**Background**

Pilots who fly long-range FPV (first-person view) build their own quadcopters and need a bare frame for 10 inch propellers. It is sold as a kit, about 1,000 a year. The buyer adds motors, controllers, radio gear, camera and battery.

**Goals**

- Carry a battery of up to 1.5 kg, held by 20 mm straps, at 2.5 kg all-up.
- Take full-throttle bursts of 35 N thrust and 0.5 N·m torque reaction at each motor, with no motor seat rising more than 3 mm.
- Keep at least 5 mm between the tips of 254 mm propellers.
- Keep the propellers out of the camera's view, in plan, for 35° each side of dead ahead. The camera tilts from level to 40° up.
- Let a pilot change a broken arm in the field with hand tools, leaving the controllers in place.

**Constraints**

- Bare frame: at most 350 g, and within 450 × 330 × 60 mm.
- Free height: 22 mm for the controllers, 30 mm at the camera.
- Motors: M3 screws, 16 or 19 mm between opposite holes.
- Controllers and video transmitter: 30.5 mm square with M3, or 20 mm square with M2.
- Camera: 19 mm wide, M2 side screws.
- Radio gear: a 20 mm square satellite receiver 6 to 8 mm thick, an SMA bulkhead socket, two 3 mm antenna tubes and a T antenna with a 5 mm bar.
- Use: outdoors, on damp grass, with hard landings.
- The maker is a small firm that routes, mills, turns and laser-cuts sheet and bar, moulds and prints plastics, and does light assembly. It stocks common metals, plastics and industrial laminates. Fasteners, platings and special materials come from outside suppliers.

The designer's answer:

**Four propellers and one lens**

At full throttle the four motors lift 4 × 35 = 140 N on 2.5 kg, or 56 m/s². The battery then presses on its seat with 140 × 1.5/2.5 = 84 N. In a hover each motor lifts only 2.5 × 9.81/4 = 6.1 N. In flight, full throttle therefore sizes the structure.

I put the front and rear motors on each side 260 mm apart, which leaves 6 mm between 254 mm propellers. A plain symmetric X is the obvious layout, but the camera sits 103 mm ahead of the controllers' centre. From there the front propellers would cut into view 33° off the nose. Turning each side of the frame by 4° moves the front motors out to 357 mm apart and the rear ones in to 321 mm. The view is then clear to about 40°. Each side stays symmetric in itself, so one arm shape serves all four corners, with two of them turned over.

**Arms that come out under the boards**

A one-piece X plate would save screws, but a broken arm would scrap the whole plate and the controllers would have to come off. I use four separate arms, with their roots held between two decks.

The front deck lies under the arms and the rear deck on top, and they overlap only at the roots. Two 2 mm skins with mid-planes 9 mm apart have about 82 mm³ of second moment per millimetre of width (2 × 2 × 4.5², plus their own). A single 4 mm plate has 4³/12 = 5.3. Where the arms and screws tie the decks together, the pair can be up to 15 times stiffer for the same sheet. Running both decks full length would add about 14 g before windows. It would also cut the camera's height from 35 mm to 26 mm, below the 30 mm asked.

Two M3 screws hold each root. One goes into a press nut in the rear deck, the other into a standoff. A 5 mm fork in the root passes round a stack screw, so the arm slides out along its length while the boards stay on. The same fork clears the M2 screws of a 20 mm board.

The root screws are only 15 mm apart, a poor hold against an arm swinging sideways. A bar on each side therefore joins the front and rear arms 128 mm out, with two screws at each end. Motor torque puts about 0.5 N·m / 99.5 mm = 5 N along it. A stem ties the bar's middle to the rear deck. It lies under both, flush with the arms' top faces, and needs no spacer.

**Seven millimetres, and the sheet**

The arm is 7 mm thick and tapers from 20.5 mm wide at the body to about 13 mm at the neck. The worst section is at the outer root screw: 35 N × 170.5 mm over (20.6 − 3.2) × 7²/6 = 142 mm³ gives 42 MPa.

Stiffness decides the thickness. With the root's section throughout, the motor rises 35 × 170.5³/(3 × E × 586). In carbon-epoxy sheet at 50 GPa that is 2.0 mm, and about 2.2 mm with the taper. At 5 mm thick it would be about 6 mm, over the limit.

Phenolic laminate is the tempting sheet. The shop can rout it from stock, it insulates the boards, and it doesn't screen the aerials. At 8 GPa, however, the same sum gives 12 mm, and I estimate 14 mm with the taper. I also estimate that phenolic decks would reach their lasting strength at 22 to 31 N a motor. All the plates are therefore 3K twill carbon-epoxy sheet of at least 50 GPa, bought in at a higher price. Each arm is cut with its length along the fibres.

All the plates are routed, with the dust drawn off, as carbon's harms lungs and machines. At this volume a change of outline then needs only a new cutter path. Inside corners are rounded to suit a 2 mm cutter, 2.5 mm for the arm.

**Standoffs, battery and boards**

The top plate stands on eight bought standoffs of anodised aluminium: two of 35 mm at the nose and six of 26 mm on the rear deck. Its nose is forked, so the camera can look up. Sawtooth stops on its edges keep a 20 mm strap in place. Four M3 × 32 stack screws rise 19.8 mm above the press nuts and end 5 mm below the top plate, which leaves room for the strap. Transmitter holes in both squares are cut in each deck.

Carbon conducts, so the kit includes self-adhesive polyimide film, 0.1 mm thick, for the decks under all the boards. Under the controllers it lies below the tops of the press nuts, which stand 1.2 mm up, and takes no free height. Solder tails must be trimmed clear of it.

**Soft mounts**

The camera and the radio gear sit in TPU, which bends in a crash and damps vibration. Printing would do for the number, but a moulding has no layers to peel apart when the receiver's lips stretch, so I mould all three pieces.

Two cheeks hold the camera. Each is a sleeve on a front standoff with a flap and a boss, and the bosses stand 19 mm apart when the flaps are parallel. The sleeves are bored 5.9 mm for 6 mm knurls. They stay put, yet turn by hand to let the camera in.

One pod on the rear standoffs takes the receiver, the SMA socket, the two tubes and the T antenna. Its face looks 45° up and aft. Carbon screens aerials, so the pod holds the SMA socket and the T bar about 27 mm behind the plates, and the tubes lead away from them. Pod and cheeks are 0.2 mm shorter than their standoffs, so the plates clamp metal and not rubber.

**Wires and order of assembly**

Motor wires run along the arms. Ties pass through the deck windows and the stem slots. The battery lead has a window in the top plate, and the receiver's lead leaves between two claws of its tray. Carbon's cut edges can chafe through insulation and short the battery, so the pilot must sleeve the battery lead and motor wires wherever they touch one.

1. Press ten nuts into the rear deck. Hang the front deck on the stack screws, a turn loose.
2. Slide in each arm and drive its nut screw. Add the standoffs, screwed from below, then the stems.
3. Fit the bars, which set the arms' angle, and only then tighten the roots.
4. Push on the cheeks and the pod, then screw down the top plate.

Every screw has a 2 mm socket and gets thread locker. To change an arm, the pilot unscrews its motor and leaves it on its wires, takes out the arm's four screws from below and eases the stack screws a turn.

**Against the brief**

- Propeller gap: met, 6 mm against 5 mm.
- View: met, about 40° each side in plan against 35°.
- Camera tilt: met for a 19 mm square body. Its half-diagonal is 13.4 mm, and its axis is 17.5 mm above the deck.
- Size: met, 402 × 293 × 50 mm, over the arm tips and the pod, within 450 × 330 × 60 mm.
- Mass: met, about 320 g against 350 g, still to be weighed. About 158 cm³ of plates at 1.55 g/cm³ is about 245 g, and the other parts weigh about 75 g. Sheet of 1.6 g/cm³ and 5% over thickness would still give only 340 g.
- Free height: met, 24.8 mm over the press nuts, or 22.8 mm where a 2 mm strap passes under the top plate, against 22 mm, and 35 mm at the camera, against 30 mm.
- Full throttle with the 1.5 kg battery: to be tested. The arms' bending lifts the motors 14 × 8/50 = 2.2 mm, which leaves 0.8 mm of the 3 mm for the decks and joints. At 500 MPa in bending, carbon is at least three times as strong as phenolic, so the decks should last to at least 3 × 22 = 66 N a motor. Before release, a frame must pass with 35 N and 0.5 N·m at every motor seat.
- Arm change: met, with the boards left on. The brace nuts sit flange up, so their hexagons need a spanner under 2 mm thick, which the kit must include.
- Motors, boards, camera, SMA socket and straps: met by the hole patterns and seats. The motor slots take 16 to 21 mm between opposite M3 screws. Boards get M3 screws on 30.5 mm or 2.2 mm holes on 20 mm. The camera's bosses stand 19 mm apart with 2.2 mm holes, the SMA hole is 6.5 mm for a 6.35 mm thread, and the strap stops leave 22 mm.
- Receiver: a 6 mm one should slip in with 1.2 mm of give. An 8 mm one needs 3.2 mm, which is a lot to ask of the lips. To be tested; if they tear or stay stretched, they must be shortened.
- Antennas: the tubes and the T bar have their grips. The tubes lean out over the rear propeller circles in plan, so clearance above the blades must be tested with the chosen motors.
- Outdoor use: to be tested. All the screws and nuts are stainless, as blackened ones can rust. In the damp, carbon sheet eats bare aluminium, so the standoffs are anodised. A damp trial must show whether the anodising lasts at their clamped ends.
- Hard landings: not shown. The frame comes down on the screw heads under its front deck. Drops at 2.5 kg, from a height still to be set, must prove the heads, decks and arm roots before release.
- Volume: 1,000 kits a year suits routing and three single-cavity moulds.

design.py (build123d, millimetres) builds the pieces and their assembly, and ends with product, the parts list, where each made piece names the folder of its shop programs. Its other words: bodies: what moves as one, the first standing still; joins: how the copies of a body hold; joints: a tree, each at 0 in the pose drawn; holds_by: the pair that keeps a setting, or hand, or load; order: each copy with the way it comes from, and how far; show: about six seconds of the product at work; carries: the load of its use; yearly: how many are made in a year; spec: the ratings, loads, sizes and flows of such a product; tools: tool points with their payload.

FILE: design.py
"""DF V2 10 inch long-range FPV quadcopter frame, as sold: without motors, boards, camera or battery. The kit's polyimide film for the decks isn't modelled.

Plates, cheeks and pod are drawn with +X toward the nose; in the product the nose points to +y.
"""
import math

from build123d import *


# Sheet and heights
ARM_T = 7
PLATE_T = 2
LONG_POST = 35
SHORT_POST = LONG_POST - ARM_T - PLATE_T
HEAD_D, HEAD_H = 5.7, 1.65  # ISO 7380 M3; the frame stands on these heads
FRONT_DECK_Z = HEAD_H
ARM_Z = FRONT_DECK_Z + PLATE_T
REAR_DECK_Z = ARM_Z + ARM_T
STEM_Z = REAR_DECK_Z - PLATE_T
REAR_FLOOR_Z = REAR_DECK_Z + PLATE_T
TOP_Z = ARM_Z + LONG_POST

# Holes and standard faces
M3, M3_PITCH, M3_CORE = 3, 0.5, 2.5
M3_CLEAR, M2_CLEAR = 3.2, 2.2
STACK, SMALL_STACK = 30.5, 20  # flight controller and video transmitter squares, M3 and M2
SPARE_HOLES = 18.4  # four M3 holes this far from the stack's middle; the side ones lie over the arms
CAMERA_W = 19  # micro camera, M2 side screws
SMA_HOLE, SMA_AF, SMA_PANEL = 6.5, 8, 3.5  # SMA bulkhead socket with 11 mm of thread
RECEIVER = 20  # square satellite receiver, 6 to 8 thick
LEAD_IN = 0.4
NUT_LEAD_IN = 0.3
CORNER_R = 1.3  # smallest inside corner of the plates

# Edges are lists of corners (x, y, radius); (x, y, radius, EAR) is a round ear about that point
EAR = "ear"

# One side (two arms, bar and stem) is symmetric; places on it are (along the bar, outward)
SIDE_TURN, SIDE_SHIFT = 4, 2
MOTOR = (130, 170)
ARM_ANGLE = 53.5
ROOT_POST = (34.5, 28.5)
ROOT_NUT = (19.5, 27)
STEM_IN, BAR_OUT = 29.5, 128
BAR_HOLES = (83.5, 92)
FRONT_POST, REAR_POST = (115.5, 19.5), (-99.5, 17)

# Arm: origin on the motor axis, tip toward +X, lug toward +Y
ARM_WIDE, ARM_WIDE_AT, ARM_SKEW = 20.5, -168, 1.3  # the blade leans away from the lug
NECK_W, NECK_AT, NECK_R = 12.5, -17, 18
PAD_LOBE, PAD_LOBE_R = (7.5, 8.5), 3.2
PAD_WAIST, PAD_WAIST_R = 9.4, 10
TIP_AT, TIP_R = 22, 4
SHAFT_HOLE = 7.5
MOTOR_CIRCLES = (16, 21)  # slots take M3 motors with 16 or 19 between opposite holes
TIP_WINDOW = [(9.3, 0, 1.5), (16, -4.9, 1.5), (24.5, 0, 1.5), (16, 4.9, 1.5)]
LUG_R, LUG_FOOT, LUG_BLEND = 4, 6, 1.5
BUTT_GAP = 0.1  # between the roots of front and rear arm
BUTT_FROM, BUTT_TO, FLARE_AT, FLARE_R = 10, 22, -174, 16  # root face and its flare
ROOT_TOE, ROOT_HEEL, ROOT_CORNER_R = (13, 1.1), (19.5, 1.6), 1
FORK_W, FORK_END, FORK_L, FORK_LEAD_IN = 5, (-191, 0.9), 20, 0.8  # passes round a stack screw

# Braces
BAR_W, BAR_BOSS_D, BAR_BLEND = 9, 12, 6
STEM_W = 8.5
STEM_SLOT, STEM_SLOT_FIRST, STEM_SLOT_PITCH, STEM_SLOTS = (7.5, 3.2), 17, 19, 4

# Decks
DECK_HALF = 17
POST_EAR_R, NUT_EAR_R, END_EAR_R = 5, 5.3, 4.5
DECK_WINDOW, DECK_WINDOW_R, DECK_WINDOW_PITCH, DECK_WINDOWS = (8, 11.5), 2, 12.7, 5
REAR_WINDOWS_X, FRONT_WINDOWS_X = -57, 65
REAR_BAY_X, FRONT_BAY_X = -68.5, 75
BAY_EAR_R, BAY_EAR_SPREAD, BAY_EAR_BLEND = 4, 6, 5
TIE_NOTCHES_X, TIE_NOTCH_W, TIE_NOTCH_DEPTH, TIE_NOTCH_R, TIE_NOTCH_ROOT_R = (73.5, 43), 5, 4, 1, 2
DECK_THROAT, DECK_HIP, DECK_TAIL, DECK_TAIL_CUT = (22.5, 0, 8), (-41, DECK_HALF, 6), (-91, DECK_HALF, 4), (-89.5, 9.5, 11)
DECK_DIPS = [(26.5, 31.5, 4), (9, 26.5, 5), (-9, 25.5, 5), (-27, 28.5, 4)]  # between the ears, from front to rear
BUMPER = [(116.5, 0, 5, EAR), (112.5, 11, 4)]
NOSE_FLARE, NOSE_ROOT = (106, DECK_HALF, 10), (35.5, DECK_HALF, 3.5)
CLAMP_EAR_R, CLAMP_WAIST, CLAMP_TAIL = 4, (0, 22, 25), (-18, 0, 12)
STAR = [(2.3, 2.3, 1.3), (10.8, 2.3, 1.3), (10.8, 5, 1.3), (5, 5, 4.4), (5, 10.8, 1.3), (2.3, 10.8, 1.3)]
NOSE_WINDOW = [(99.5, 0, 2), (108.5, -6.3, 2), (118, 0, 1.5), (108.5, 6.3, 2)]

# Top plate
TOP_HALF, TAIL_HALF = 21.3, 17
FORK_CUT = [(79, 9.5, 14), (98.5, 23.5, 7)]
MOUNT_DIP = [(87.5, 23.5, 6), (74, 23.5, 7)]
FRONT_STRAP_BAY = [(60.5, TOP_HALF, 4), (39.5, TOP_HALF, CORNER_R)]
FRONT_STRAP_STOP = [(27, TOP_HALF, 7), (17, TOP_HALF, 2), (12, 24.8, 0.6), (10.5, TOP_HALF, CORNER_R)]
REAR_STRAP_STOP = [(-11.5, TOP_HALF, CORNER_R), (-13, 24.8, 0.6), (-18, TOP_HALF, 2), (-27, TOP_HALF, 7)]
REAR_STRAP_BAY = [(-41, TAIL_HALF, 7), (-83.5, TAIL_HALF, 3), (-89.5, REAR_POST[1] + END_EAR_R, 3)]
TOP_TAIL_CUT = (-87.5, 10.8, 10.5)
SMALL_VENTS = dict(first=-73, y=7.6, length=10.3, width=8.2, lean=8.2)
LARGE_VENTS = dict(first=-13, y=10.8, length=10.3, width=11.4, lean=11.4)
STRAP_SLOT = dict(first=51.5, y=13.7, length=18.5, width=6, lean=5)
VENT_PITCH, VENTS = 21.1, 3
LEAD_WINDOW = [(53, -5, 1.5), (64.5, -5, 1.5), (64.5, 5, 1.5), (53, 5, 1.5), (53, 1.8, 1.3), (56, 0, 1.5), (53, -1.8, 1.3)]
SHOULDER_WINDOW = [(67, 12, 1.5), (70.5, 6.8, 2.5), (77.5, 8, 3), (76.5, 20, 1.5)]
MOUNT_EARS, MOUNT_EAR_R, MOUNT_HOLE, MOUNT_MIDDLE = [(66.8, 32.8), (96.2, 28.5)], 6, 5, 71

# Standoffs
POST_D, WAIST_D, KNURL_L, POST_CHAMFER = 6, 5, 6, 0.3
KNURL_FLUTES, KNURL_FLUTE, KNURL_TWIST = 12, (0.15, 0.7), 75  # diamond knurl: flutes of each hand, their depth and width, degrees over their length
POST_THREAD_L, POST_DRILL_L = 9, 11
DRILL_POINT = 140

# Nuts
NUT_AF = 5.5  # M3 hexagon
NUT_D, NUT_H, NUT_SHANK_D, NUT_SHANK_L = 7, 1.2, 4.6, 1.8
NUT_FLUTES, NUT_FLUTE_W = 12, 0.4
NUT_HOLE = 4.5  # the knurl bites into the deck
BRACE_NUT_H, BRACE_FLANGE_T = 3, 1

# Sleeves of the soft pieces
SLEEVE_D = 9
SLEEVE_BORE = POST_D - 0.1  # stretches over the knurls under about 40 N
SLEEVE_END_PLAY = 0.2  # the plates clamp the standoffs, not the sleeves
CHEEK_H, POD_H = LONG_POST - SLEEVE_END_PLAY, SHORT_POST - SLEEVE_END_PLAY

# Cheek: origin at the foot of the sleeve
WEB_T = 2.5
CHEEK_BEND, CHEEK_BEND_R, CHEEK_ROOT_R, CHEEK_FOOT = -7, 4, 4.3, -15.5
CAMERA_AT, CHEEK_END_R = (-12.5, LONG_POST / 2), 7.5
SADDLE_TURN, SADDLE_FROM, SADDLE_R = 42, -3.5, 9.5
CAMERA_BOSS_D, CAMERA_BOSS_H = 6.5, 0.5
CHEEK_INNER = CAMERA_W / 2 + CAMERA_BOSS_H - FRONT_POST[1]
CHEEK_TOE_IN = 18
CHEEK_OPEN = 45  # swung out beyond parallel to let a camera in

# Pod: origin on the rear deck, between the rear standoffs
POD_HALF, POD_WALL = 15.5, 3
POD_INNER = POD_HALF - POD_WALL
NOSE_AT, NOSE_R, BROW_R, FLANK_EDGE_R = -38.5, 29, 9, 2
SHOULDER_AT, POD_SLOPE = -25, 45
POD_WINDOW = [(-24, 3.5, 1.5), (-8, 3.5, 2.5), (-8, 18.5, 2), (-14, 19.5, 1.5)]
SLEEVE_BLEND = 4
SCOOP_R, SCOOP_DEPTH = 14, 3.8
SCOOP_AT = (SLEEVE_D / 2 - SCOOP_DEPTH + SCOOP_R, POD_H / 2)
ARCH = [(10, -1, 0), (10, 0, 0), (5.5, 0, 3), (3.5, 6.5, 3.5)]  # one half, as (across, up, radius)
CLIP_AT, CLIP_D, CLIP_RISE = (-32, 6), 7.8, 0.7
CLIP_BORE, CLIP_SLIT, CLIP_MOUTH = 4.8, 2.8, 4  # snaps over the 5 mm bar of a T antenna
TUBE_ROOT, TUBE_SPLAY, TUBE_L, TUBE_D = (-5.5, 14, 21.5), 33, 11, 5.8
TUBE_BORE, TUBE_GRIP = 2.9, 9  # grips a 3 mm antenna tube
TUBE_THROAT, TUBE_THROAT_L = 2.2, 6  # the tube stops on it, and the aerial comes through from between the flanks

# The pod's face: sizes run up its slope from the shoulder, and out of it
TRAY_TOP, TRAY_DEPTH, TRAY_WALL, TRAY_W = 18, 12, 1.5, 21
TRAY_L = RECEIVER - 0.2  # the claws press on the receiver's end
TRAY_FOOT = TRAY_TOP - TRAY_WALL - TRAY_L
LIP_TO, LIP_GAP = 8, 13
TRAY_LEAD_IN, LIP_RAMP = 0.8, 3  # ramps under the lips and on the claws let the receiver slide in aslant
CLAW_GAP, CLAW_GAP_FROM = 8.5, 11
RAIL_T, RAIL_H = 1.5, 4.5
SMA_AT, SMA_BOSS_D, SMA_BOSS_H = -10, 9.5, 1.6
SMA_COLLAR_D, SMA_SEAT_DEPTH = 14, 3  # the collar's hexagon keeps the socket from turning

# Lengths of the button screws, with ISO 7380 M3 heads
STEM_SCREW_L, POST_SCREW_L, CLAMP_SCREW_L, ROOT_SCREW_L, STACK_SCREW_L = 8, 10, 14, 18, 32

POD_FACE = Plane(origin=(SHOULDER_AT, 0, POD_H)).rotated((0, -POD_SLOPE, 0))
TUBE_WAY = POD_FACE.z_dir.rotate(Axis((0, 0, 0), POD_FACE.x_dir), -TUBE_SPLAY)
SIDE = Location((SIDE_SHIFT, 0, 0), (0, 0, SIDE_TURN))
ARM_ON_SIDE = Location((*MOTOR, 0), (0, 0, ARM_ANGLE))


def on_body(along, out):
    """A place on the left side, in the plates' coordinates."""
    return tuple((SIDE * Pos(along, out)).position)[:2]


def on_arm(along, out):
    """A place on the left side, in its front arm's coordinates."""
    return tuple((ARM_ON_SIDE.inverse() * Pos(along, out)).position)[:2]


def fore_and_aft(along, out):
    return [on_body(along, out), on_body(-along, out)]


def both_sides(places):
    return [(x, side * y) for x, y in places for side in (1, -1)]


def square(x, pitch):
    return both_sides([(x + pitch / 2, pitch / 2), (x - pitch / 2, pitch / 2)])


def polar(radius, angle):
    return radius * math.cos(math.radians(angle)), radius * math.sin(math.radians(angle))


FRONT_ROOT_POST, REAR_ROOT_POST = fore_and_aft(*ROOT_POST)
FRONT_ROOT_NUT, REAR_ROOT_NUT = fore_and_aft(*ROOT_NUT)
STEM_NUT = on_body(0, STEM_IN)
MIDDLE_POSTS = both_sides([FRONT_ROOT_POST, REAR_ROOT_POST])
FRONT_POSTS, REAR_POSTS = both_sides([FRONT_POST]), both_sides([REAR_POST])
ROOT_NUTS, STEM_NUTS, STACK_NUTS = both_sides([FRONT_ROOT_NUT, REAR_ROOT_NUT]), both_sides([STEM_NUT]), square(0, STACK)
BAR_END_NUTS = both_sides([place for along in BAR_HOLES for place in fore_and_aft(along, BAR_OUT)])
TEE_NUTS = both_sides([on_body(0, BAR_OUT)])


def outline(nodes):
    """A face inside nodes that run anticlockwise: corners (x, y, radius) and round ears (x, y, radius, EAR) about their centres."""
    runs = []
    for a, b in zip(nodes, nodes[1:] + nodes[:1]):
        ear_a, ear_b = (node[2] if EAR in node else 0 for node in (a, b))
        span = Vector(b[:2]) - Vector(a[:2])
        way = span.normalized().rotate(Axis.Z, math.degrees(math.asin((ear_a - ear_b) / span.length)))
        outward = way.rotate(Axis.Z, -90)
        runs.append([Vector(a[:2]) + outward * ear_a, Vector(b[:2]) + outward * ear_b, way])
    for node, before, after in zip(nodes, runs[-1:] + runs, runs):
        if EAR not in node:
            setback = node[2] * math.tan(math.radians(before[2].get_angle(after[2])) / 2)
            before[1] -= before[2] * setback
            after[0] += after[2] * setback
    with BuildSketch(mode=Mode.PRIVATE) as face:
        with BuildLine():
            for (start, end, way), after in zip(runs, runs[1:] + runs[:1]):
                assert (end - start).dot(way) > 0, f"radii too large near {start}"
                Line(start, end)
                if (after[0] - end).length > 1e-6:
                    TangentArc(end, after[0], tangent=way)
        make_face()
    return face.sketch_local


def symmetric(half):
    """The nodes of the +Y half, from nose to tail, followed by their mirror image."""
    return half + [(x, -y, *rest) for x, y, *rest in reversed(half) if y]


def make_arm():
    """One piece for all four corners: a tapered blade with a forked root, a brace lug and a pointed motor pad."""
    def edge(x, side=1):
        """Where the blade's inner (1) or outer (-1) edge lies at x."""
        share = (x - NECK_AT) / (ARM_WIDE_AT - NECK_AT)
        return side * (NECK_W + (ARM_WIDE - NECK_W) * share) / 2 - ARM_SKEW * share

    def on_edge(out):
        """Where a line along the bar crosses the arm's inner edge."""
        (x, y), (dx, dy) = on_arm(0, out), polar(1, -ARM_ANGLE)
        run = (edge(x) - y) / (dy - edge(dx) + edge(0))
        return x + run * dx, y + run * dy

    pad = [(*PAD_LOBE, PAD_LOBE_R, EAR), (0, PAD_WAIST, PAD_WAIST_R), (-PAD_LOBE[0], PAD_LOBE[1], PAD_LOBE_R, EAR), (NECK_AT, NECK_W / 2, NECK_R)]
    lug = [(*on_edge(BAR_OUT + LUG_R), LUG_BLEND), (*on_arm(BAR_HOLES[0], BAR_OUT), LUG_R, EAR), (*on_edge(BAR_OUT - LUG_FOOT), LUG_BLEND)]
    butt = [(BUTT_GAP / 2, BUTT_TO), (BUTT_GAP / 2, BUTT_FROM), ROOT_TOE, ROOT_HEEL]
    post_x, post_y = on_arm(*ROOT_POST)
    root = [(FLARE_AT, edge(FLARE_AT), FLARE_R), *((*on_arm(*corner), ROOT_CORNER_R) for corner in butt), (post_x, post_y, post_y - edge(post_x, -1), EAR)]
    with BuildPart() as arm:
        with BuildSketch() as plan:
            add(outline([(TIP_AT, 0, TIP_R, EAR), *pad, *lug, *root, *symmetric(pad)[len(pad):]]))
            with Locations(FORK_END):
                Circle(FORK_W / 2, mode=Mode.SUBTRACT)
                Rectangle(FORK_L, FORK_W, align=(Align.MAX, Align.CENTER), mode=Mode.SUBTRACT)
            fillet(plan.vertices(Select.LAST).sort_by(Axis.X)[:2], FORK_LEAD_IN)
            add(outline(TIP_WINDOW), mode=Mode.SUBTRACT)
            with PolarLocations(sum(MOTOR_CIRCLES) / 4, 4, start_angle=45):
                SlotCenterToCenter((MOTOR_CIRCLES[1] - MOTOR_CIRCLES[0]) / 2, M3_CLEAR, mode=Mode.SUBTRACT)
        extrude(amount=ARM_T)
        Hole(SHAFT_HOLE / 2)
        with Locations(on_arm(*ROOT_POST), on_arm(*ROOT_NUT), *(on_arm(along, BAR_OUT) for along in BAR_HOLES)):
            Hole(M3_CLEAR / 2)
    return arm.part


def make_side_bar():
    with BuildPart() as bar:
        with BuildSketch() as plan:
            SlotCenterToCenter(2 * BAR_HOLES[1], BAR_W)
            Circle(BAR_BOSS_D / 2)
            fillet([v for v in plan.vertices() if 0 < abs(v.X) < BAR_BOSS_D / 2 and abs(v.Y) > 1], BAR_BLEND)
        extrude(amount=PLATE_T)
        with Locations((0, 0), *((end * along, 0) for along in BAR_HOLES for end in (1, -1))):
            Hole(M3_CLEAR / 2)
    return bar.part


def make_stem():
    span = BAR_OUT - STEM_IN
    with BuildPart() as stem:
        with BuildSketch():
            with Locations((span / 2, 0)):
                SlotCenterToCenter(span, STEM_W)
            with Locations(*((STEM_SLOT_FIRST + i * STEM_SLOT_PITCH, 0) for i in range(STEM_SLOTS))):
                SlotOverall(*STEM_SLOT, mode=Mode.SUBTRACT)
        extrude(amount=PLATE_T)
        with Locations((0, 0), (span, 0)):
            Hole(M3_CLEAR / 2)
    return stem.part


def bay_ear(x):
    """The swelling of a deck's edge round a transmitter hole."""
    return [(x + BAY_EAR_SPREAD, DECK_HALF, BAY_EAR_BLEND), (x, STACK / 2, BAY_EAR_R, EAR), (x - BAY_EAR_SPREAD, DECK_HALF, BAY_EAR_BLEND)]


def deck_windows(x):
    with BuildSketch(mode=Mode.PRIVATE) as windows:
        with Locations((x, 0)):
            with GridLocations(DECK_WINDOW_PITCH, 0, DECK_WINDOWS, 1):
                RectangleRounded(*DECK_WINDOW, DECK_WINDOW_R)
    return windows.sketch_local


def make_rear_deck():
    """Lies on the arms and carries the press nuts, the stack and the rear standoffs."""
    ears = [(*FRONT_ROOT_POST, POST_EAR_R, EAR), *((*nut, NUT_EAR_R, EAR) for nut in (FRONT_ROOT_NUT, STEM_NUT, REAR_ROOT_NUT))]
    middle = [DECK_THROAT, *(node for pair in zip(ears, DECK_DIPS) for node in pair), (*REAR_ROOT_POST, POST_EAR_R, EAR), DECK_HIP]
    tail = [*bay_ear(REAR_BAY_X + STACK / 2), *bay_ear(REAR_BAY_X - STACK / 2)[:2], DECK_TAIL, (*REAR_POST, END_EAR_R, EAR), DECK_TAIL_CUT]
    with BuildPart() as deck:
        with BuildSketch():
            add(outline(symmetric(middle + tail)))
            add(deck_windows(REAR_WINDOWS_X), mode=Mode.SUBTRACT)
            star = outline(STAR)
            with PolarLocations(0, 4):
                add(star, mode=Mode.SUBTRACT)
        extrude(amount=PLATE_T)
        with Locations(*((*place, PLATE_T) for place in ROOT_NUTS + STEM_NUTS + STACK_NUTS)):
            CounterSinkHole(NUT_HOLE / 2, NUT_HOLE / 2 + NUT_LEAD_IN, counter_sink_angle=90)
        with Locations(*MIDDLE_POSTS, *REAR_POSTS, *square(REAR_BAY_X, STACK)):
            Hole(M3_CLEAR / 2)
        with PolarLocations(SPARE_HOLES, 4):
            Hole(M3_CLEAR / 2)
        with Locations(*square(0, SMALL_STACK), *square(REAR_BAY_X, SMALL_STACK)):
            Hole(M2_CLEAR / 2)
    return deck.part


def make_front_deck():
    """Lies under the arms, clamps their roots and carries the camera's standoffs."""
    def tie_notch(x):
        return [(x + TIE_NOTCH_W / 2, DECK_HALF, TIE_NOTCH_R), (x, DECK_HALF - TIE_NOTCH_DEPTH, TIE_NOTCH_ROOT_R), (x - TIE_NOTCH_W / 2, DECK_HALF, TIE_NOTCH_R)]

    nose = [*BUMPER, (*FRONT_POST, END_EAR_R, EAR), NOSE_FLARE, *bay_ear(FRONT_BAY_X + STACK / 2), *tie_notch(TIE_NOTCHES_X[0]),
            *bay_ear(FRONT_BAY_X - STACK / 2), *tie_notch(TIE_NOTCHES_X[1]), NOSE_ROOT]
    clamp = [(*FRONT_ROOT_POST, CLAMP_EAR_R, EAR), (*FRONT_ROOT_NUT, CLAMP_EAR_R, EAR), CLAMP_WAIST,
             (*REAR_ROOT_NUT, CLAMP_EAR_R, EAR), (*REAR_ROOT_POST, CLAMP_EAR_R, EAR), CLAMP_TAIL]
    with BuildPart() as deck:
        with BuildSketch():
            add(outline(symmetric(nose + clamp)))
            add(deck_windows(FRONT_WINDOWS_X), mode=Mode.SUBTRACT)
            add(outline(NOSE_WINDOW), mode=Mode.SUBTRACT)
        extrude(amount=PLATE_T)
        with Locations(*MIDDLE_POSTS, *FRONT_POSTS, *ROOT_NUTS, *STACK_NUTS, *square(FRONT_BAY_X, STACK)):
            Hole(M3_CLEAR / 2)
        with Locations(*square(FRONT_BAY_X, SMALL_STACK)):
            Hole(M2_CLEAR / 2)
        with Locations(*square(0, SMALL_STACK)):
            Hole(M2_CLEAR / 2)
    return deck.part


def vents(count, first, y, length, width, lean):
    """A row of slanted windows on the +Y side."""
    corners = [((lean - length) / 2, -width / 2), ((lean + length) / 2, -width / 2), ((length - lean) / 2, width / 2), (-(length + lean) / 2, width / 2)]
    vent = outline([(*corner, CORNER_R) for corner in corners])
    with BuildSketch(mode=Mode.PRIVATE) as row:
        with Locations(*((first + i * VENT_PITCH, y) for i in range(count))):
            add(vent)
    return row.sketch_local


def make_top_plate():
    """Carries the battery; its four spare ears are for accessories."""
    fork = [*FORK_CUT, (*FRONT_POST, END_EAR_R, EAR), (*MOUNT_EARS[1], MOUNT_EAR_R, EAR), *MOUNT_DIP, (*MOUNT_EARS[0], MOUNT_EAR_R, EAR)]
    waist = [*FRONT_STRAP_BAY, (*FRONT_ROOT_POST, POST_EAR_R, EAR), *FRONT_STRAP_STOP, *REAR_STRAP_STOP, (*REAR_ROOT_POST, POST_EAR_R, EAR)]
    tail = [*REAR_STRAP_BAY, (*REAR_POST, END_EAR_R, EAR), TOP_TAIL_CUT]
    with BuildPart() as plate:
        with BuildSketch():
            add(outline(symmetric(fork + waist + tail)))
            for windows in (vents(VENTS, **SMALL_VENTS), vents(VENTS, **LARGE_VENTS), vents(1, **STRAP_SLOT), outline(SHOULDER_WINDOW)):
                add(windows, mode=Mode.SUBTRACT)
                mirror(windows, about=Plane.XZ, mode=Mode.SUBTRACT)
            add(outline(LEAD_WINDOW), mode=Mode.SUBTRACT)
        extrude(amount=PLATE_T)
        with Locations(*MIDDLE_POSTS, *FRONT_POSTS, *REAR_POSTS):
            Hole(M3_CLEAR / 2)
        with Locations(*both_sides(MOUNT_EARS), (MOUNT_MIDDLE, 0)):
            Hole(MOUNT_HOLE / 2)
    return plate.part


def standoff(length):
    """A bought one: knurled at both ends, waisted between them, tapped M3 from each end."""
    step = (POST_D - WAIST_D) / 2
    point = M3_CORE / 2 / math.tan(math.radians(DRILL_POINT / 2))
    deep, wide = KNURL_FLUTE
    with BuildSketch() as flutes:
        with PolarLocations(POST_D / 2, KNURL_FLUTES):
            Polygon((-deep, 0), (0, -wide / 2), (deep, 0), (0, wide / 2), align=None)
    with BuildPart() as post:
        with BuildSketch(Plane.XZ):
            Polygon((M3 / 2 + POST_CHAMFER, 0), (POST_D / 2 - POST_CHAMFER, 0), (POST_D / 2, POST_CHAMFER), (POST_D / 2, KNURL_L),
                    (WAIST_D / 2, KNURL_L + step), (WAIST_D / 2, length / 2), (0, length / 2), (0, POST_DRILL_L + point), (M3_CORE / 2, POST_DRILL_L),
                    (M3_CORE / 2, POST_THREAD_L), (M3 / 2, POST_THREAD_L), (M3 / 2, POST_CHAMFER), align=None)
        revolve(axis=Axis.Z)
        for hand in (1, -1):
            add([Solid.extrude_linear_with_rotation(flute, (0, 0, 0), (0, 0, KNURL_L + step), hand * KNURL_TWIST) for flute in flutes.faces()], mode=Mode.SUBTRACT)
        mirror(about=Plane.XY.offset(length / 2))
    return post.part


def make_short_standoff():
    return standoff(SHORT_POST)


def make_long_standoff():
    return standoff(LONG_POST)


def sleeve_bore(length):
    """Grips a standoff's knurls; its lead-in is at the foot, which goes on first."""
    r = SLEEVE_BORE / 2
    with BuildPart(mode=Mode.PRIVATE) as bore:
        with BuildSketch(Plane.XZ):
            Polygon((0, 0), (r + LEAD_IN, 0), (r, LEAD_IN), (r, length), (0, length), align=None)
        revolve(axis=Axis.Z)
    return bore.part


def make_left_cheek():
    """A sleeve, a slanted web and a round-ended flap with the boss for one side of the camera."""
    inner, outer, end = CHEEK_INNER, CHEEK_INNER + WEB_T, CAMERA_AT[0] - 2 * CHEEK_END_R
    step, crown = CAMERA_AT[0] + 1, CAMERA_AT[1] + CHEEK_END_R
    with BuildPart() as cheek:
        with BuildSketch():
            add(outline([(end, inner, 0), (CHEEK_BEND, inner, CHEEK_BEND_R), (0, 0, CHEEK_ROOT_R, EAR), (CHEEK_BEND - WEB_T, outer, CHEEK_BEND_R), (end, outer, 0)]))
        extrude(amount=CHEEK_H)
        with BuildSketch(Plane.XZ):
            add(outline([(CHEEK_FOOT, 0, 0), (SLEEVE_D, 0, 0), (SLEEVE_D, CHEEK_H, 0), (step, CHEEK_H, 0), (step, crown + 0.1, 0), (*CAMERA_AT, CHEEK_END_R, EAR)]))
        extrude(amount=FRONT_POST[1], both=True, mode=Mode.INTERSECT)
        with BuildSketch(Plane.XZ.rotated((0, 0, SADDLE_TURN))):
            with Locations((SADDLE_FROM, crown - 0.1)):
                RectangleRounded(CHEEK_H, CHEEK_H, SADDLE_R, align=(Align.MAX, Align.MIN))
        extrude(amount=FRONT_POST[1], both=True, mode=Mode.SUBTRACT)
        Cylinder(SLEEVE_D / 2, CHEEK_H, align=(Align.CENTER, Align.CENTER, Align.MIN))
        add(sleeve_bore(CHEEK_H), mode=Mode.SUBTRACT)
        with Locations(Plane.XZ.offset(-inner) * Pos(CAMERA_AT)):
            Cone(CAMERA_BOSS_D / 2, CAMERA_BOSS_D / 2 - CAMERA_BOSS_H, CAMERA_BOSS_H, align=(Align.CENTER, Align.CENTER, Align.MIN))
            Hole(M2_CLEAR / 2)
    return cheek.part


def make_right_cheek():
    with BuildPart() as cheek:
        mirror(make_left_cheek(), about=Plane.XZ)
    return cheek.part


def pod_body(inset=0):
    """The pod's dome, solid; with an inset, the room under it, which is open above, below and in front."""
    with BuildPart(mode=Mode.PRIVATE) as body:
        with BuildSketch(Plane.XY.offset(-inset)):
            with Locations((NOSE_AT + NOSE_R, 0)):
                Circle(NOSE_R - inset)
            Rectangle(-2 * NOSE_AT, 2 * (POD_HALF - inset), align=(Align.MAX, Align.CENTER), mode=Mode.INTERSECT)
        extrude(amount=POD_H + 2 * inset)
        split(bisect_by=POD_FACE.offset(-inset), keep=Keep.BOTTOM)
        fillet(body.edges().filter_by(GeomType.ELLIPSE), BROW_R - inset)
        if not inset:
            flanks = body.faces().filter_by(Axis.Y)
            fillet([edge for edge in flanks.edges() if edge.center().X < SHOULDER_AT and edge.center().Z > 1], FLANK_EDGE_R)
    return body.part


def clip_keyhole():
    """The T antenna's clip as seen from the side: a bore, and a slit that flares toward the lower edge."""
    (x, z), slit, mouth = CLIP_AT, CLIP_SLIT / 2, CLIP_MOUTH / 2
    with BuildSketch(mode=Mode.PRIVATE) as keyhole:
        Polygon((x - slit, z), (x - slit, z / 2), (x - mouth, 0), (x + mouth, 0), (x + slit, z / 2), (x + slit, z), align=None)
        with Locations(CLIP_AT):
            Circle(CLIP_BORE / 2)
    return keyhole.sketch_local


def tube_planes():
    """At the root of each antenna tube's socket, with +Z along the tube."""
    x, y, z = TUBE_ROOT
    return [Plane(origin=(x, side * y, z), z_dir=(TUBE_WAY.X, side * TUBE_WAY.Y, TUBE_WAY.Z)) for side in (1, -1)]


def make_pod():
    """The one-piece tail mount: two sleeves and flanks, a dome with the video antenna's socket, and a tray for a satellite receiver."""
    upright = (Align.CENTER, Align.CENTER, Align.MIN)
    posts = both_sides([(0, REAR_POST[1])])
    side_view = Plane(POD_FACE.origin, x_dir=POD_FACE.x_dir, z_dir=-POD_FACE.y_dir)
    floor, claw = TRAY_WALL - TRAY_DEPTH, TRAY_FOOT + TRAY_L
    with BuildPart() as pod:
        add(pod_body())
        with BuildSketch() as plan:
            Rectangle(2 * SLEEVE_D, 2 * POD_HALF, align=(Align.MAX, Align.CENTER))
            with Locations(*posts):
                Circle(SLEEVE_D / 2)
            fillet([v for v in plan.vertices() if -SLEEVE_D < v.X < 0 and math.isclose(abs(v.Y), POD_HALF)], SLEEVE_BLEND)
        extrude(amount=POD_H)
        with BuildSketch(Plane.XZ):
            add(outline(POD_WINDOW))
            with Locations(SCOOP_AT):
                Circle(SCOOP_R)
        extrude(amount=2 * POD_HALF, both=True, mode=Mode.SUBTRACT)

        # The rims of the T antenna's clips, the sockets for two antenna tubes, and the room under the dome
        with BuildSketch(Plane.XZ):
            with Locations(CLIP_AT):
                Circle(CLIP_D / 2)
        extrude(amount=POD_HALF + CLIP_RISE, both=True)
        with Locations(*tube_planes()):
            Cylinder(TUBE_D / 2, TUBE_L, align=upright)
        add(pod_body(POD_WALL), mode=Mode.SUBTRACT)

        # The tray: its soft lips and claws stretch over the receiver, whose lead leaves between the claws
        with BuildSketch(POD_FACE):
            with Locations((TRAY_TOP, 0)):
                Rectangle(TRAY_L + 2 * TRAY_WALL, 2 * POD_INNER, align=(Align.MAX, Align.CENTER))
        extrude(amount=-TRAY_DEPTH)
        with BuildSketch(side_view):
            Polygon((TRAY_FOOT, floor), (claw, floor), (claw, -TRAY_WALL - TRAY_LEAD_IN), (claw + TRAY_LEAD_IN, -TRAY_WALL),
                    (LIP_TO, TRAY_LEAD_IN - TRAY_WALL), (LIP_TO - LIP_RAMP, -TRAY_WALL), (TRAY_FOOT, -TRAY_WALL), align=None)
        extrude(amount=TRAY_W / 2, both=True, mode=Mode.SUBTRACT)
        with BuildSketch(POD_FACE):
            with Locations((LIP_TO, 0)):
                Rectangle(TRAY_L, 2 * POD_INNER, align=(Align.MIN, Align.CENTER))
            with Locations((TRAY_FOOT, 0)):
                RectangleRounded(TRAY_L, LIP_GAP, TRAY_WALL, align=(Align.MIN, Align.CENTER))
        extrude(amount=-TRAY_WALL, mode=Mode.SUBTRACT)
        with BuildSketch(POD_FACE):
            with Locations((CLAW_GAP_FROM, 0)):
                Rectangle(TRAY_L, CLAW_GAP, align=(Align.MIN, Align.CENTER))
        extrude(amount=-TRAY_DEPTH, mode=Mode.SUBTRACT)
        with BuildSketch(side_view.offset(CLAW_GAP / 2), side_view.offset(-CLAW_GAP / 2 - RAIL_T)):
            with Locations((0, -TRAY_DEPTH)):
                Polygon((TRAY_TOP, 0), (TRAY_FOOT, 0), (TRAY_FOOT + RAIL_H, -RAIL_H), (TRAY_TOP - RAIL_H, -RAIL_H), align=None)
        extrude(amount=RAIL_T)

        # The SMA socket's boss, and behind it the collar with the seat for its hexagon
        boss = POD_FACE.offset(SMA_BOSS_H) * Pos(SMA_AT, 0)
        seat = Plane(boss).offset(-SMA_PANEL)
        with BuildSketch(seat.offset(-SMA_SEAT_DEPTH)):
            Circle(SMA_COLLAR_D / 2)
            split(bisect_by=Plane.YZ.offset(TRAY_FOOT - SMA_AT), keep=Keep.BOTTOM)
        extrude(amount=SMA_SEAT_DEPTH)
        with BuildSketch(boss):
            Circle(SMA_BOSS_D / 2)
        extrude(amount=-SMA_PANEL)
        fillet(pod.faces().filter_by(GeomType.PLANE).sort_by(Axis(POD_FACE.origin, POD_FACE.z_dir))[-1].edges(), LEAD_IN)
        with BuildSketch(seat):
            RegularPolygon(SMA_AF / 2, 6, major_radius=False, rotation=30)
        extrude(amount=-SMA_SEAT_DEPTH, mode=Mode.SUBTRACT)
        with Locations(boss):
            CounterSinkHole(SMA_HOLE / 2, SMA_HOLE / 2 + LEAD_IN, SMA_PANEL, 90)

        # The clips run right across; the arch in the chin clears the T antenna's hub
        with BuildSketch(Plane.XZ.offset(-2 * POD_HALF)):
            add(clip_keyhole())
        extrude(amount=4 * POD_HALF, mode=Mode.SUBTRACT)
        with BuildSketch(Plane.YZ.offset(CLIP_AT[0])):
            add(outline(ARCH + [(-y, z, radius) for y, z, radius in reversed(ARCH)]))
        extrude(amount=-CLIP_D, mode=Mode.SUBTRACT)

        # The bores of the tube sockets and of the sleeves
        with Locations(*tube_planes()):
            Cylinder(TUBE_THROAT / 2, 2 * TUBE_THROAT_L, mode=Mode.SUBTRACT)
        with Locations(*(plane.offset(TUBE_L) for plane in tube_planes())):
            CounterSinkHole(TUBE_BORE / 2, TUBE_BORE / 2 + LEAD_IN, TUBE_GRIP, 90)
        bore = sleeve_bore(POD_H)
        with Locations(*posts):
            add(bore, mode=Mode.SUBTRACT)
    return pod.part


def button_screw(length):
    """ISO 7380 M3, with its 2 mm hexagon socket."""
    with BuildPart() as screw:
        with BuildSketch(Plane.XZ):
            with BuildLine():
                Polyline((1.2, HEAD_H), (0, HEAD_H), (0, -length), (M3 / 2 - 0.35, -length), (M3 / 2, 0.35 - length), (M3 / 2, 0), (HEAD_D / 2, 0), (HEAD_D / 2, 0.25))
                RadiusArc((HEAD_D / 2, 0.25), (1.2, HEAD_H), -3)
            make_face()
        revolve(axis=Axis.Z)
        with BuildSketch(Plane.XY.offset(HEAD_H)):
            RegularPolygon(1, 6, major_radius=False)
        extrude(amount=-1.1, mode=Mode.SUBTRACT)
    return screw.part


def make_stem_screw():
    return button_screw(STEM_SCREW_L)


def make_post_screw():
    return button_screw(POST_SCREW_L)


def make_clamp_screw():
    return button_screw(CLAMP_SCREW_L)


def make_root_screw():
    return button_screw(ROOT_SCREW_L)


def make_stack_screw():
    return button_screw(STACK_SCREW_L)


def make_press_nut():
    """The flange stands on z = 0; the knurled shank below it is sunk into the deck."""
    with BuildPart() as nut:
        Cylinder(NUT_D / 2, NUT_H, align=(Align.CENTER, Align.CENTER, Align.MIN))
        Cylinder(NUT_SHANK_D / 2, NUT_SHANK_L, align=(Align.CENTER, Align.CENTER, Align.MAX))
        rims = nut.edges().filter_by(GeomType.CIRCLE).sort_by(Axis.Z)
        chamfer([rims[0], rims[-1]], 0.2)
        with PolarLocations(NUT_SHANK_D / 2, NUT_FLUTES):
            Box(NUT_FLUTE_W, NUT_FLUTE_W, NUT_SHANK_L, rotation=(0, 0, 45), align=(Align.CENTER, Align.CENTER, Align.MAX), mode=Mode.SUBTRACT)
        with Locations((0, 0, NUT_H)):
            CounterSinkHole(M3 / 2, M3 / 2 + NUT_LEAD_IN, counter_sink_angle=90)
    return nut.part


def hexagon_nut(height):
    """The chamfered hexagon of an M3 nut."""
    flat = NUT_AF / 2
    with BuildPart(mode=Mode.PRIVATE) as nut:
        with BuildSketch():
            RegularPolygon(flat, 6, major_radius=False)
        extrude(amount=height)
        with BuildSketch(Plane.XZ):
            Polygon((0, 0), (flat, 0), (flat + 0.5, 0.3), (flat + 0.5, height - 0.3), (flat, height), (0, height), align=None)
        revolve(axis=Axis.Z, mode=Mode.INTERSECT)
    return nut.part


def make_brace_nut():
    with BuildPart() as nut:
        with Locations((0, 0, BRACE_NUT_H)):
            Cylinder(NUT_D / 2, BRACE_FLANGE_T, align=(Align.CENTER, Align.CENTER, Align.MAX))
        chamfer(nut.edges().filter_by(GeomType.CIRCLE), 0.2)
        add(hexagon_nut(BRACE_NUT_H - BRACE_FLANGE_T / 2))
        with Locations((0, 0, BRACE_NUT_H)):
            CounterSinkHole(M3 / 2, M3 / 2 + NUT_LEAD_IN, counter_sink_angle=90)
    return nut.part


BODY = Rot(0, 0, 90)
FLIP = Rot(180, 0, 0)
CORNERS = [(side, end) for end in (1, -1) for side in (1, -1)]


def at(place, z, turn=0):
    return BODY * Location((*place, z), (0, 0, turn))


def arm_at(side, end):
    """side: 1 left, -1 right; end: 1 front, -1 rear. Two of the four arms lie turned over."""
    x, y = on_body(end * MOTOR[0], MOTOR[1])
    place = at((x, side * y), ARM_Z, side * (SIDE_TURN + 90 - end * (90 - ARM_ANGLE)))
    return place if side == end else place * Pos(0, 0, ARM_T) * FLIP


if __name__ == "__main__":
    arm, side_bar, stem = make_arm(), make_side_bar(), make_stem()
    rear_deck, front_deck, top_plate = make_rear_deck(), make_front_deck(), make_top_plate()
    short_standoff, long_standoff = make_short_standoff(), make_long_standoff()
    left_cheek, right_cheek, pod = make_left_cheek(), make_right_cheek(), make_pod()
    stem_screw, post_screw = make_stem_screw(), make_post_screw()
    clamp_screw, root_screw, stack_screw = make_clamp_screw(), make_root_screw(), make_stack_screw()
    press_nut, brace_nut = make_press_nut(), make_brace_nut()
    assembly = Compound(children=[
        at((0, 0), REAR_DECK_Z) * rear_deck,  # Rear deck-1
        at((0, 0), FRONT_DECK_Z) * front_deck,  # Front deck-1
        at((0, 0), TOP_Z) * top_plate,  # Top plate-1
        *[arm_at(*corner) * arm for corner in CORNERS],  # Arm
        *[at(place, REAR_DECK_Z, side * SIDE_TURN) * side_bar for place, side in zip(TEE_NUTS, (1, -1))],  # Side bar
        *[at(place, STEM_Z, side * (90 + SIDE_TURN)) * stem for place, side in zip(STEM_NUTS, (1, -1))],  # Stem
        *[at(place, REAR_FLOOR_Z) * short_standoff for place in MIDDLE_POSTS + REAR_POSTS],  # Short standoff
        *[at(place, ARM_Z) * long_standoff for place in FRONT_POSTS],  # Long standoff
        at(FRONT_POSTS[0], ARM_Z, CHEEK_TOE_IN) * left_cheek,  # Left cheek-1
        at(FRONT_POSTS[1], ARM_Z, -CHEEK_TOE_IN) * right_cheek,  # Right cheek-1
        at((REAR_POST[0], 0), REAR_FLOOR_Z) * pod,  # Pod-1
        *[at(place, REAR_FLOOR_Z) * press_nut for place in ROOT_NUTS + STEM_NUTS + STACK_NUTS],  # Press nut
        *[at(place, REAR_FLOOR_Z) * brace_nut for place in BAR_END_NUTS + TEE_NUTS],  # Brace nut
        *[at(place, FRONT_DECK_Z) * FLIP * clamp_screw for place in ROOT_NUTS],  # Clamp screw
        *[at(place, ARM_Z) * FLIP * clamp_screw for place in BAR_END_NUTS],  # Clamp screw
        *[at(place, FRONT_DECK_Z) * FLIP * root_screw for place in MIDDLE_POSTS],  # Root screw
        *[at(place, FRONT_DECK_Z) * FLIP * stack_screw for place in STACK_NUTS],  # Stack screw
        *[at(place, STEM_Z) * FLIP * stem_screw for place in STEM_NUTS + TEE_NUTS],  # Stem screw
        *[at(place, REAR_DECK_Z) * FLIP * post_screw for place in REAR_POSTS],  # Post screw
        *[at(place, FRONT_DECK_Z) * FLIP * post_screw for place in FRONT_POSTS],  # Post screw
        *[at(place, TOP_Z + PLATE_T) * post_screw for place in MIDDLE_POSTS + REAR_POSTS + FRONT_POSTS],  # Post screw
    ])


def copies(name, first, last):
    return [f"{name}-{number}" for number in range(first, last + 1)]


def put(names, way, travel):
    return {"put": names, "from": way, "travel": travel}


def held_and_screwed(held, screws):
    return [step for piece, screw in zip(held, screws) for step in (put([piece], ABOVE, 40), put([screw], BELOW, 25))]


def bought_standoff(length):
    ends = ((0, POST_THREAD_L), (length, length - POST_THREAD_L))
    return {"bought": f"knurled anodised aluminium standoff M3 x {length}, {POST_D} mm, female both ends", "material": "aluminium 6061-T6", "finish": "aluminium",
            "threads": [{"male": False, "d": M3, "pitch": M3_PITCH, "from": [0, 0, a], "to": [0, 0, b]} for a, b in ends]}


# The plates are carbon sheet, 50 GPa and 500 MPa in bending at least: at full throttle an arm's bending alone lifts its motor 2.2 mm and puts 42 MPa into its root
SHEET = "3K twill carbon-epoxy sheet"
SOFT = "TPU"
CARBON = {"material": SHEET, "finish": "#3a3b3c plastic"}
BLACK = {"material": SOFT, "finish": "#232427 plastic"}
BATTERY_KG = 1.5
FLYING_KG = 2.5  # with that pack, motors, propellers and boards
MOTOR_THRUST = 35  # newtons: a 3115 motor with a 10 inch propeller at full throttle
ABOVE, BELOW = [0, 0, 1], [0, 0, -1]

product = {
    "name": "DF V2 10 inch long-range FPV quadcopter frame",
    "yearly": 1000,
    "pieces": {
        "Arm": {"folder": "arm", **CARBON},
        "Rear deck": {"folder": "rear_deck", **CARBON},
        "Front deck": {"folder": "front_deck", **CARBON},
        "Top plate": {"folder": "top_plate", **CARBON},
        "Side bar": {"folder": "side_bar", **CARBON},
        "Stem": {"folder": "stem", **CARBON},
        "Left cheek": {"folder": "left_cheek", **BLACK},
        "Right cheek": {"folder": "right_cheek", **BLACK},
        "Pod": {"folder": "pod", **BLACK},
        "Short standoff": bought_standoff(SHORT_POST),
        "Long standoff": bought_standoff(LONG_POST),
        "Brace nut": {"bought": "hexagon flange nut M3, 7 mm flange", "material": "stainless steel 304", "finish": "stainless steel", "grams": 0.5,
                      "threads": [{"male": False, "d": M3, "pitch": M3_PITCH, "from": [0, 0, 0], "to": [0, 0, BRACE_NUT_H]}]},
        "Press nut": {"bought": "knurled press nut M3 for carbon sheet, 7 mm flange", "material": "stainless steel 304", "finish": "stainless steel", "grams": 0.4,
                      "threads": [{"male": False, "d": M3, "pitch": M3_PITCH, "from": [0, 0, NUT_H], "to": [0, 0, -NUT_SHANK_L]}]},
        "Stem screw": {"bought": f"ISO7380 M3x{STEM_SCREW_L}", "finish": "stainless steel"},
        "Post screw": {"bought": f"ISO7380 M3x{POST_SCREW_L}", "finish": "stainless steel"},
        "Clamp screw": {"bought": f"ISO7380 M3x{CLAMP_SCREW_L}", "finish": "stainless steel"},
        "Root screw": {"bought": f"ISO7380 M3x{ROOT_SCREW_L}", "finish": "stainless steel"},
        "Stack screw": {"bought": f"ISO7380 M3x{STACK_SCREW_L}", "finish": "stainless steel"},
    },
    "bodies": {"frame": ["Rear deck-1"], "left cheek": ["Left cheek-1"], "right cheek": ["Right cheek-1"]},
    # Thread locker holds every screw and brace nut; it is no join here
    "joins": [*([nut, "Rear deck-1", "press"] for nut in copies("Press nut", 1, 10)), *(["Pod-1", post, "press"] for post in copies("Short standoff", 5, 6))],
    # The kit has no drives, boards or cables, and the pod is fixed. Only the empty cheeks move: their tight sleeves are turned on the standoffs by hand,
    # until a camera is screwed between them and locks both
    "joints": [{"name": f"{side.lower()} cheek", "type": "hinge", "on": "frame", "moves": f"{side.lower()} cheek", "at": list(at(post, ARM_Z).position),
                "axis": axis, "holds_by": [f"{side} cheek-1", standoff]}
               for side, post, axis, standoff in zip(("Left", "Right"), FRONT_POSTS, (BELOW, ABOVE), copies("Long standoff", 1, 2))],
    "order": [
        {"put": ["Rear deck-1"]},
        put(copies("Press nut", 1, 10), ABOVE, 10),
        # The stack screws, left a turn loose, tie the decks together; each arm's fork slides in along one, and the arm is screwed at once
        put(["Front deck-1"], BELOW, 20),
        put(copies("Stack screw", 1, 4), BELOW, 40),
        *(step for number, corner in enumerate(CORNERS, 1) for step in (
            put([f"Arm-{number}"], list(Plane(arm_at(*corner)).x_dir), 60), put([f"Clamp screw-{number}"], BELOW, 20))),
        # A gripper holds each standoff by its knurl, and each brace nut by its hexagon, while the screw is driven from below
        *held_and_screwed(copies("Short standoff", 1, 6) + copies("Long standoff", 1, 2), copies("Root screw", 1, 4) + copies("Post screw", 1, 4)),
        *(step for number in (1, 2) for step in (put([f"Stem-{number}"], BELOW, 20), put([f"Stem screw-{number}"], BELOW, 20))),
        # The bars set the arms' angle; the roots are tightened once they are on
        put(copies("Side bar", 1, 2), ABOVE, 20),
        *held_and_screwed(copies("Brace nut", 1, 10), copies("Clamp screw", 5, 12) + copies("Stem screw", 3, 4)),
        put(["Left cheek-1", "Right cheek-1"], ABOVE, 40),
        put(["Pod-1"], ABOVE, 35),
        put(["Top plate-1"], ABOVE, 20),
        put(copies("Post screw", 5, 12), ABOVE, 15),
    ],
    "show": [{"move": {"left cheek": angle, "right cheek": angle}, "seconds": 2} for angle in (CHEEK_TOE_IN + CHEEK_OPEN, CHEEK_TOE_IN, 0)],
    "tools": [{"on": "Top plate-1", "at": [0, 0, TOP_Z + PLATE_T], "payload_kg": BATTERY_KG}],
    "carries": [{"on": ["Top plate-1"], "newtons": round(9.81 * BATTERY_KG)}],
    "spec": {"grams": 320, "mates": [[deck, f"holes {pitch}"] for deck in ("Rear deck-1", "Front deck-1") for pitch in (STACK, SMALL_STACK)],
             # Full throttle, which comes in bursts; in a hover each motor lifts 6 N
             "loads": [*({"on": f"Arm-{number}", "newtons": MOTOR_THRUST, "way": ABOVE, "at": list(arm_at(*corner).position)}
                         for number, corner in enumerate(CORNERS, 1)),
                       {"on": "Top plate-1", "newtons": round(4 * MOTOR_THRUST * BATTERY_KG / FLYING_KG), "way": BELOW}]},
}
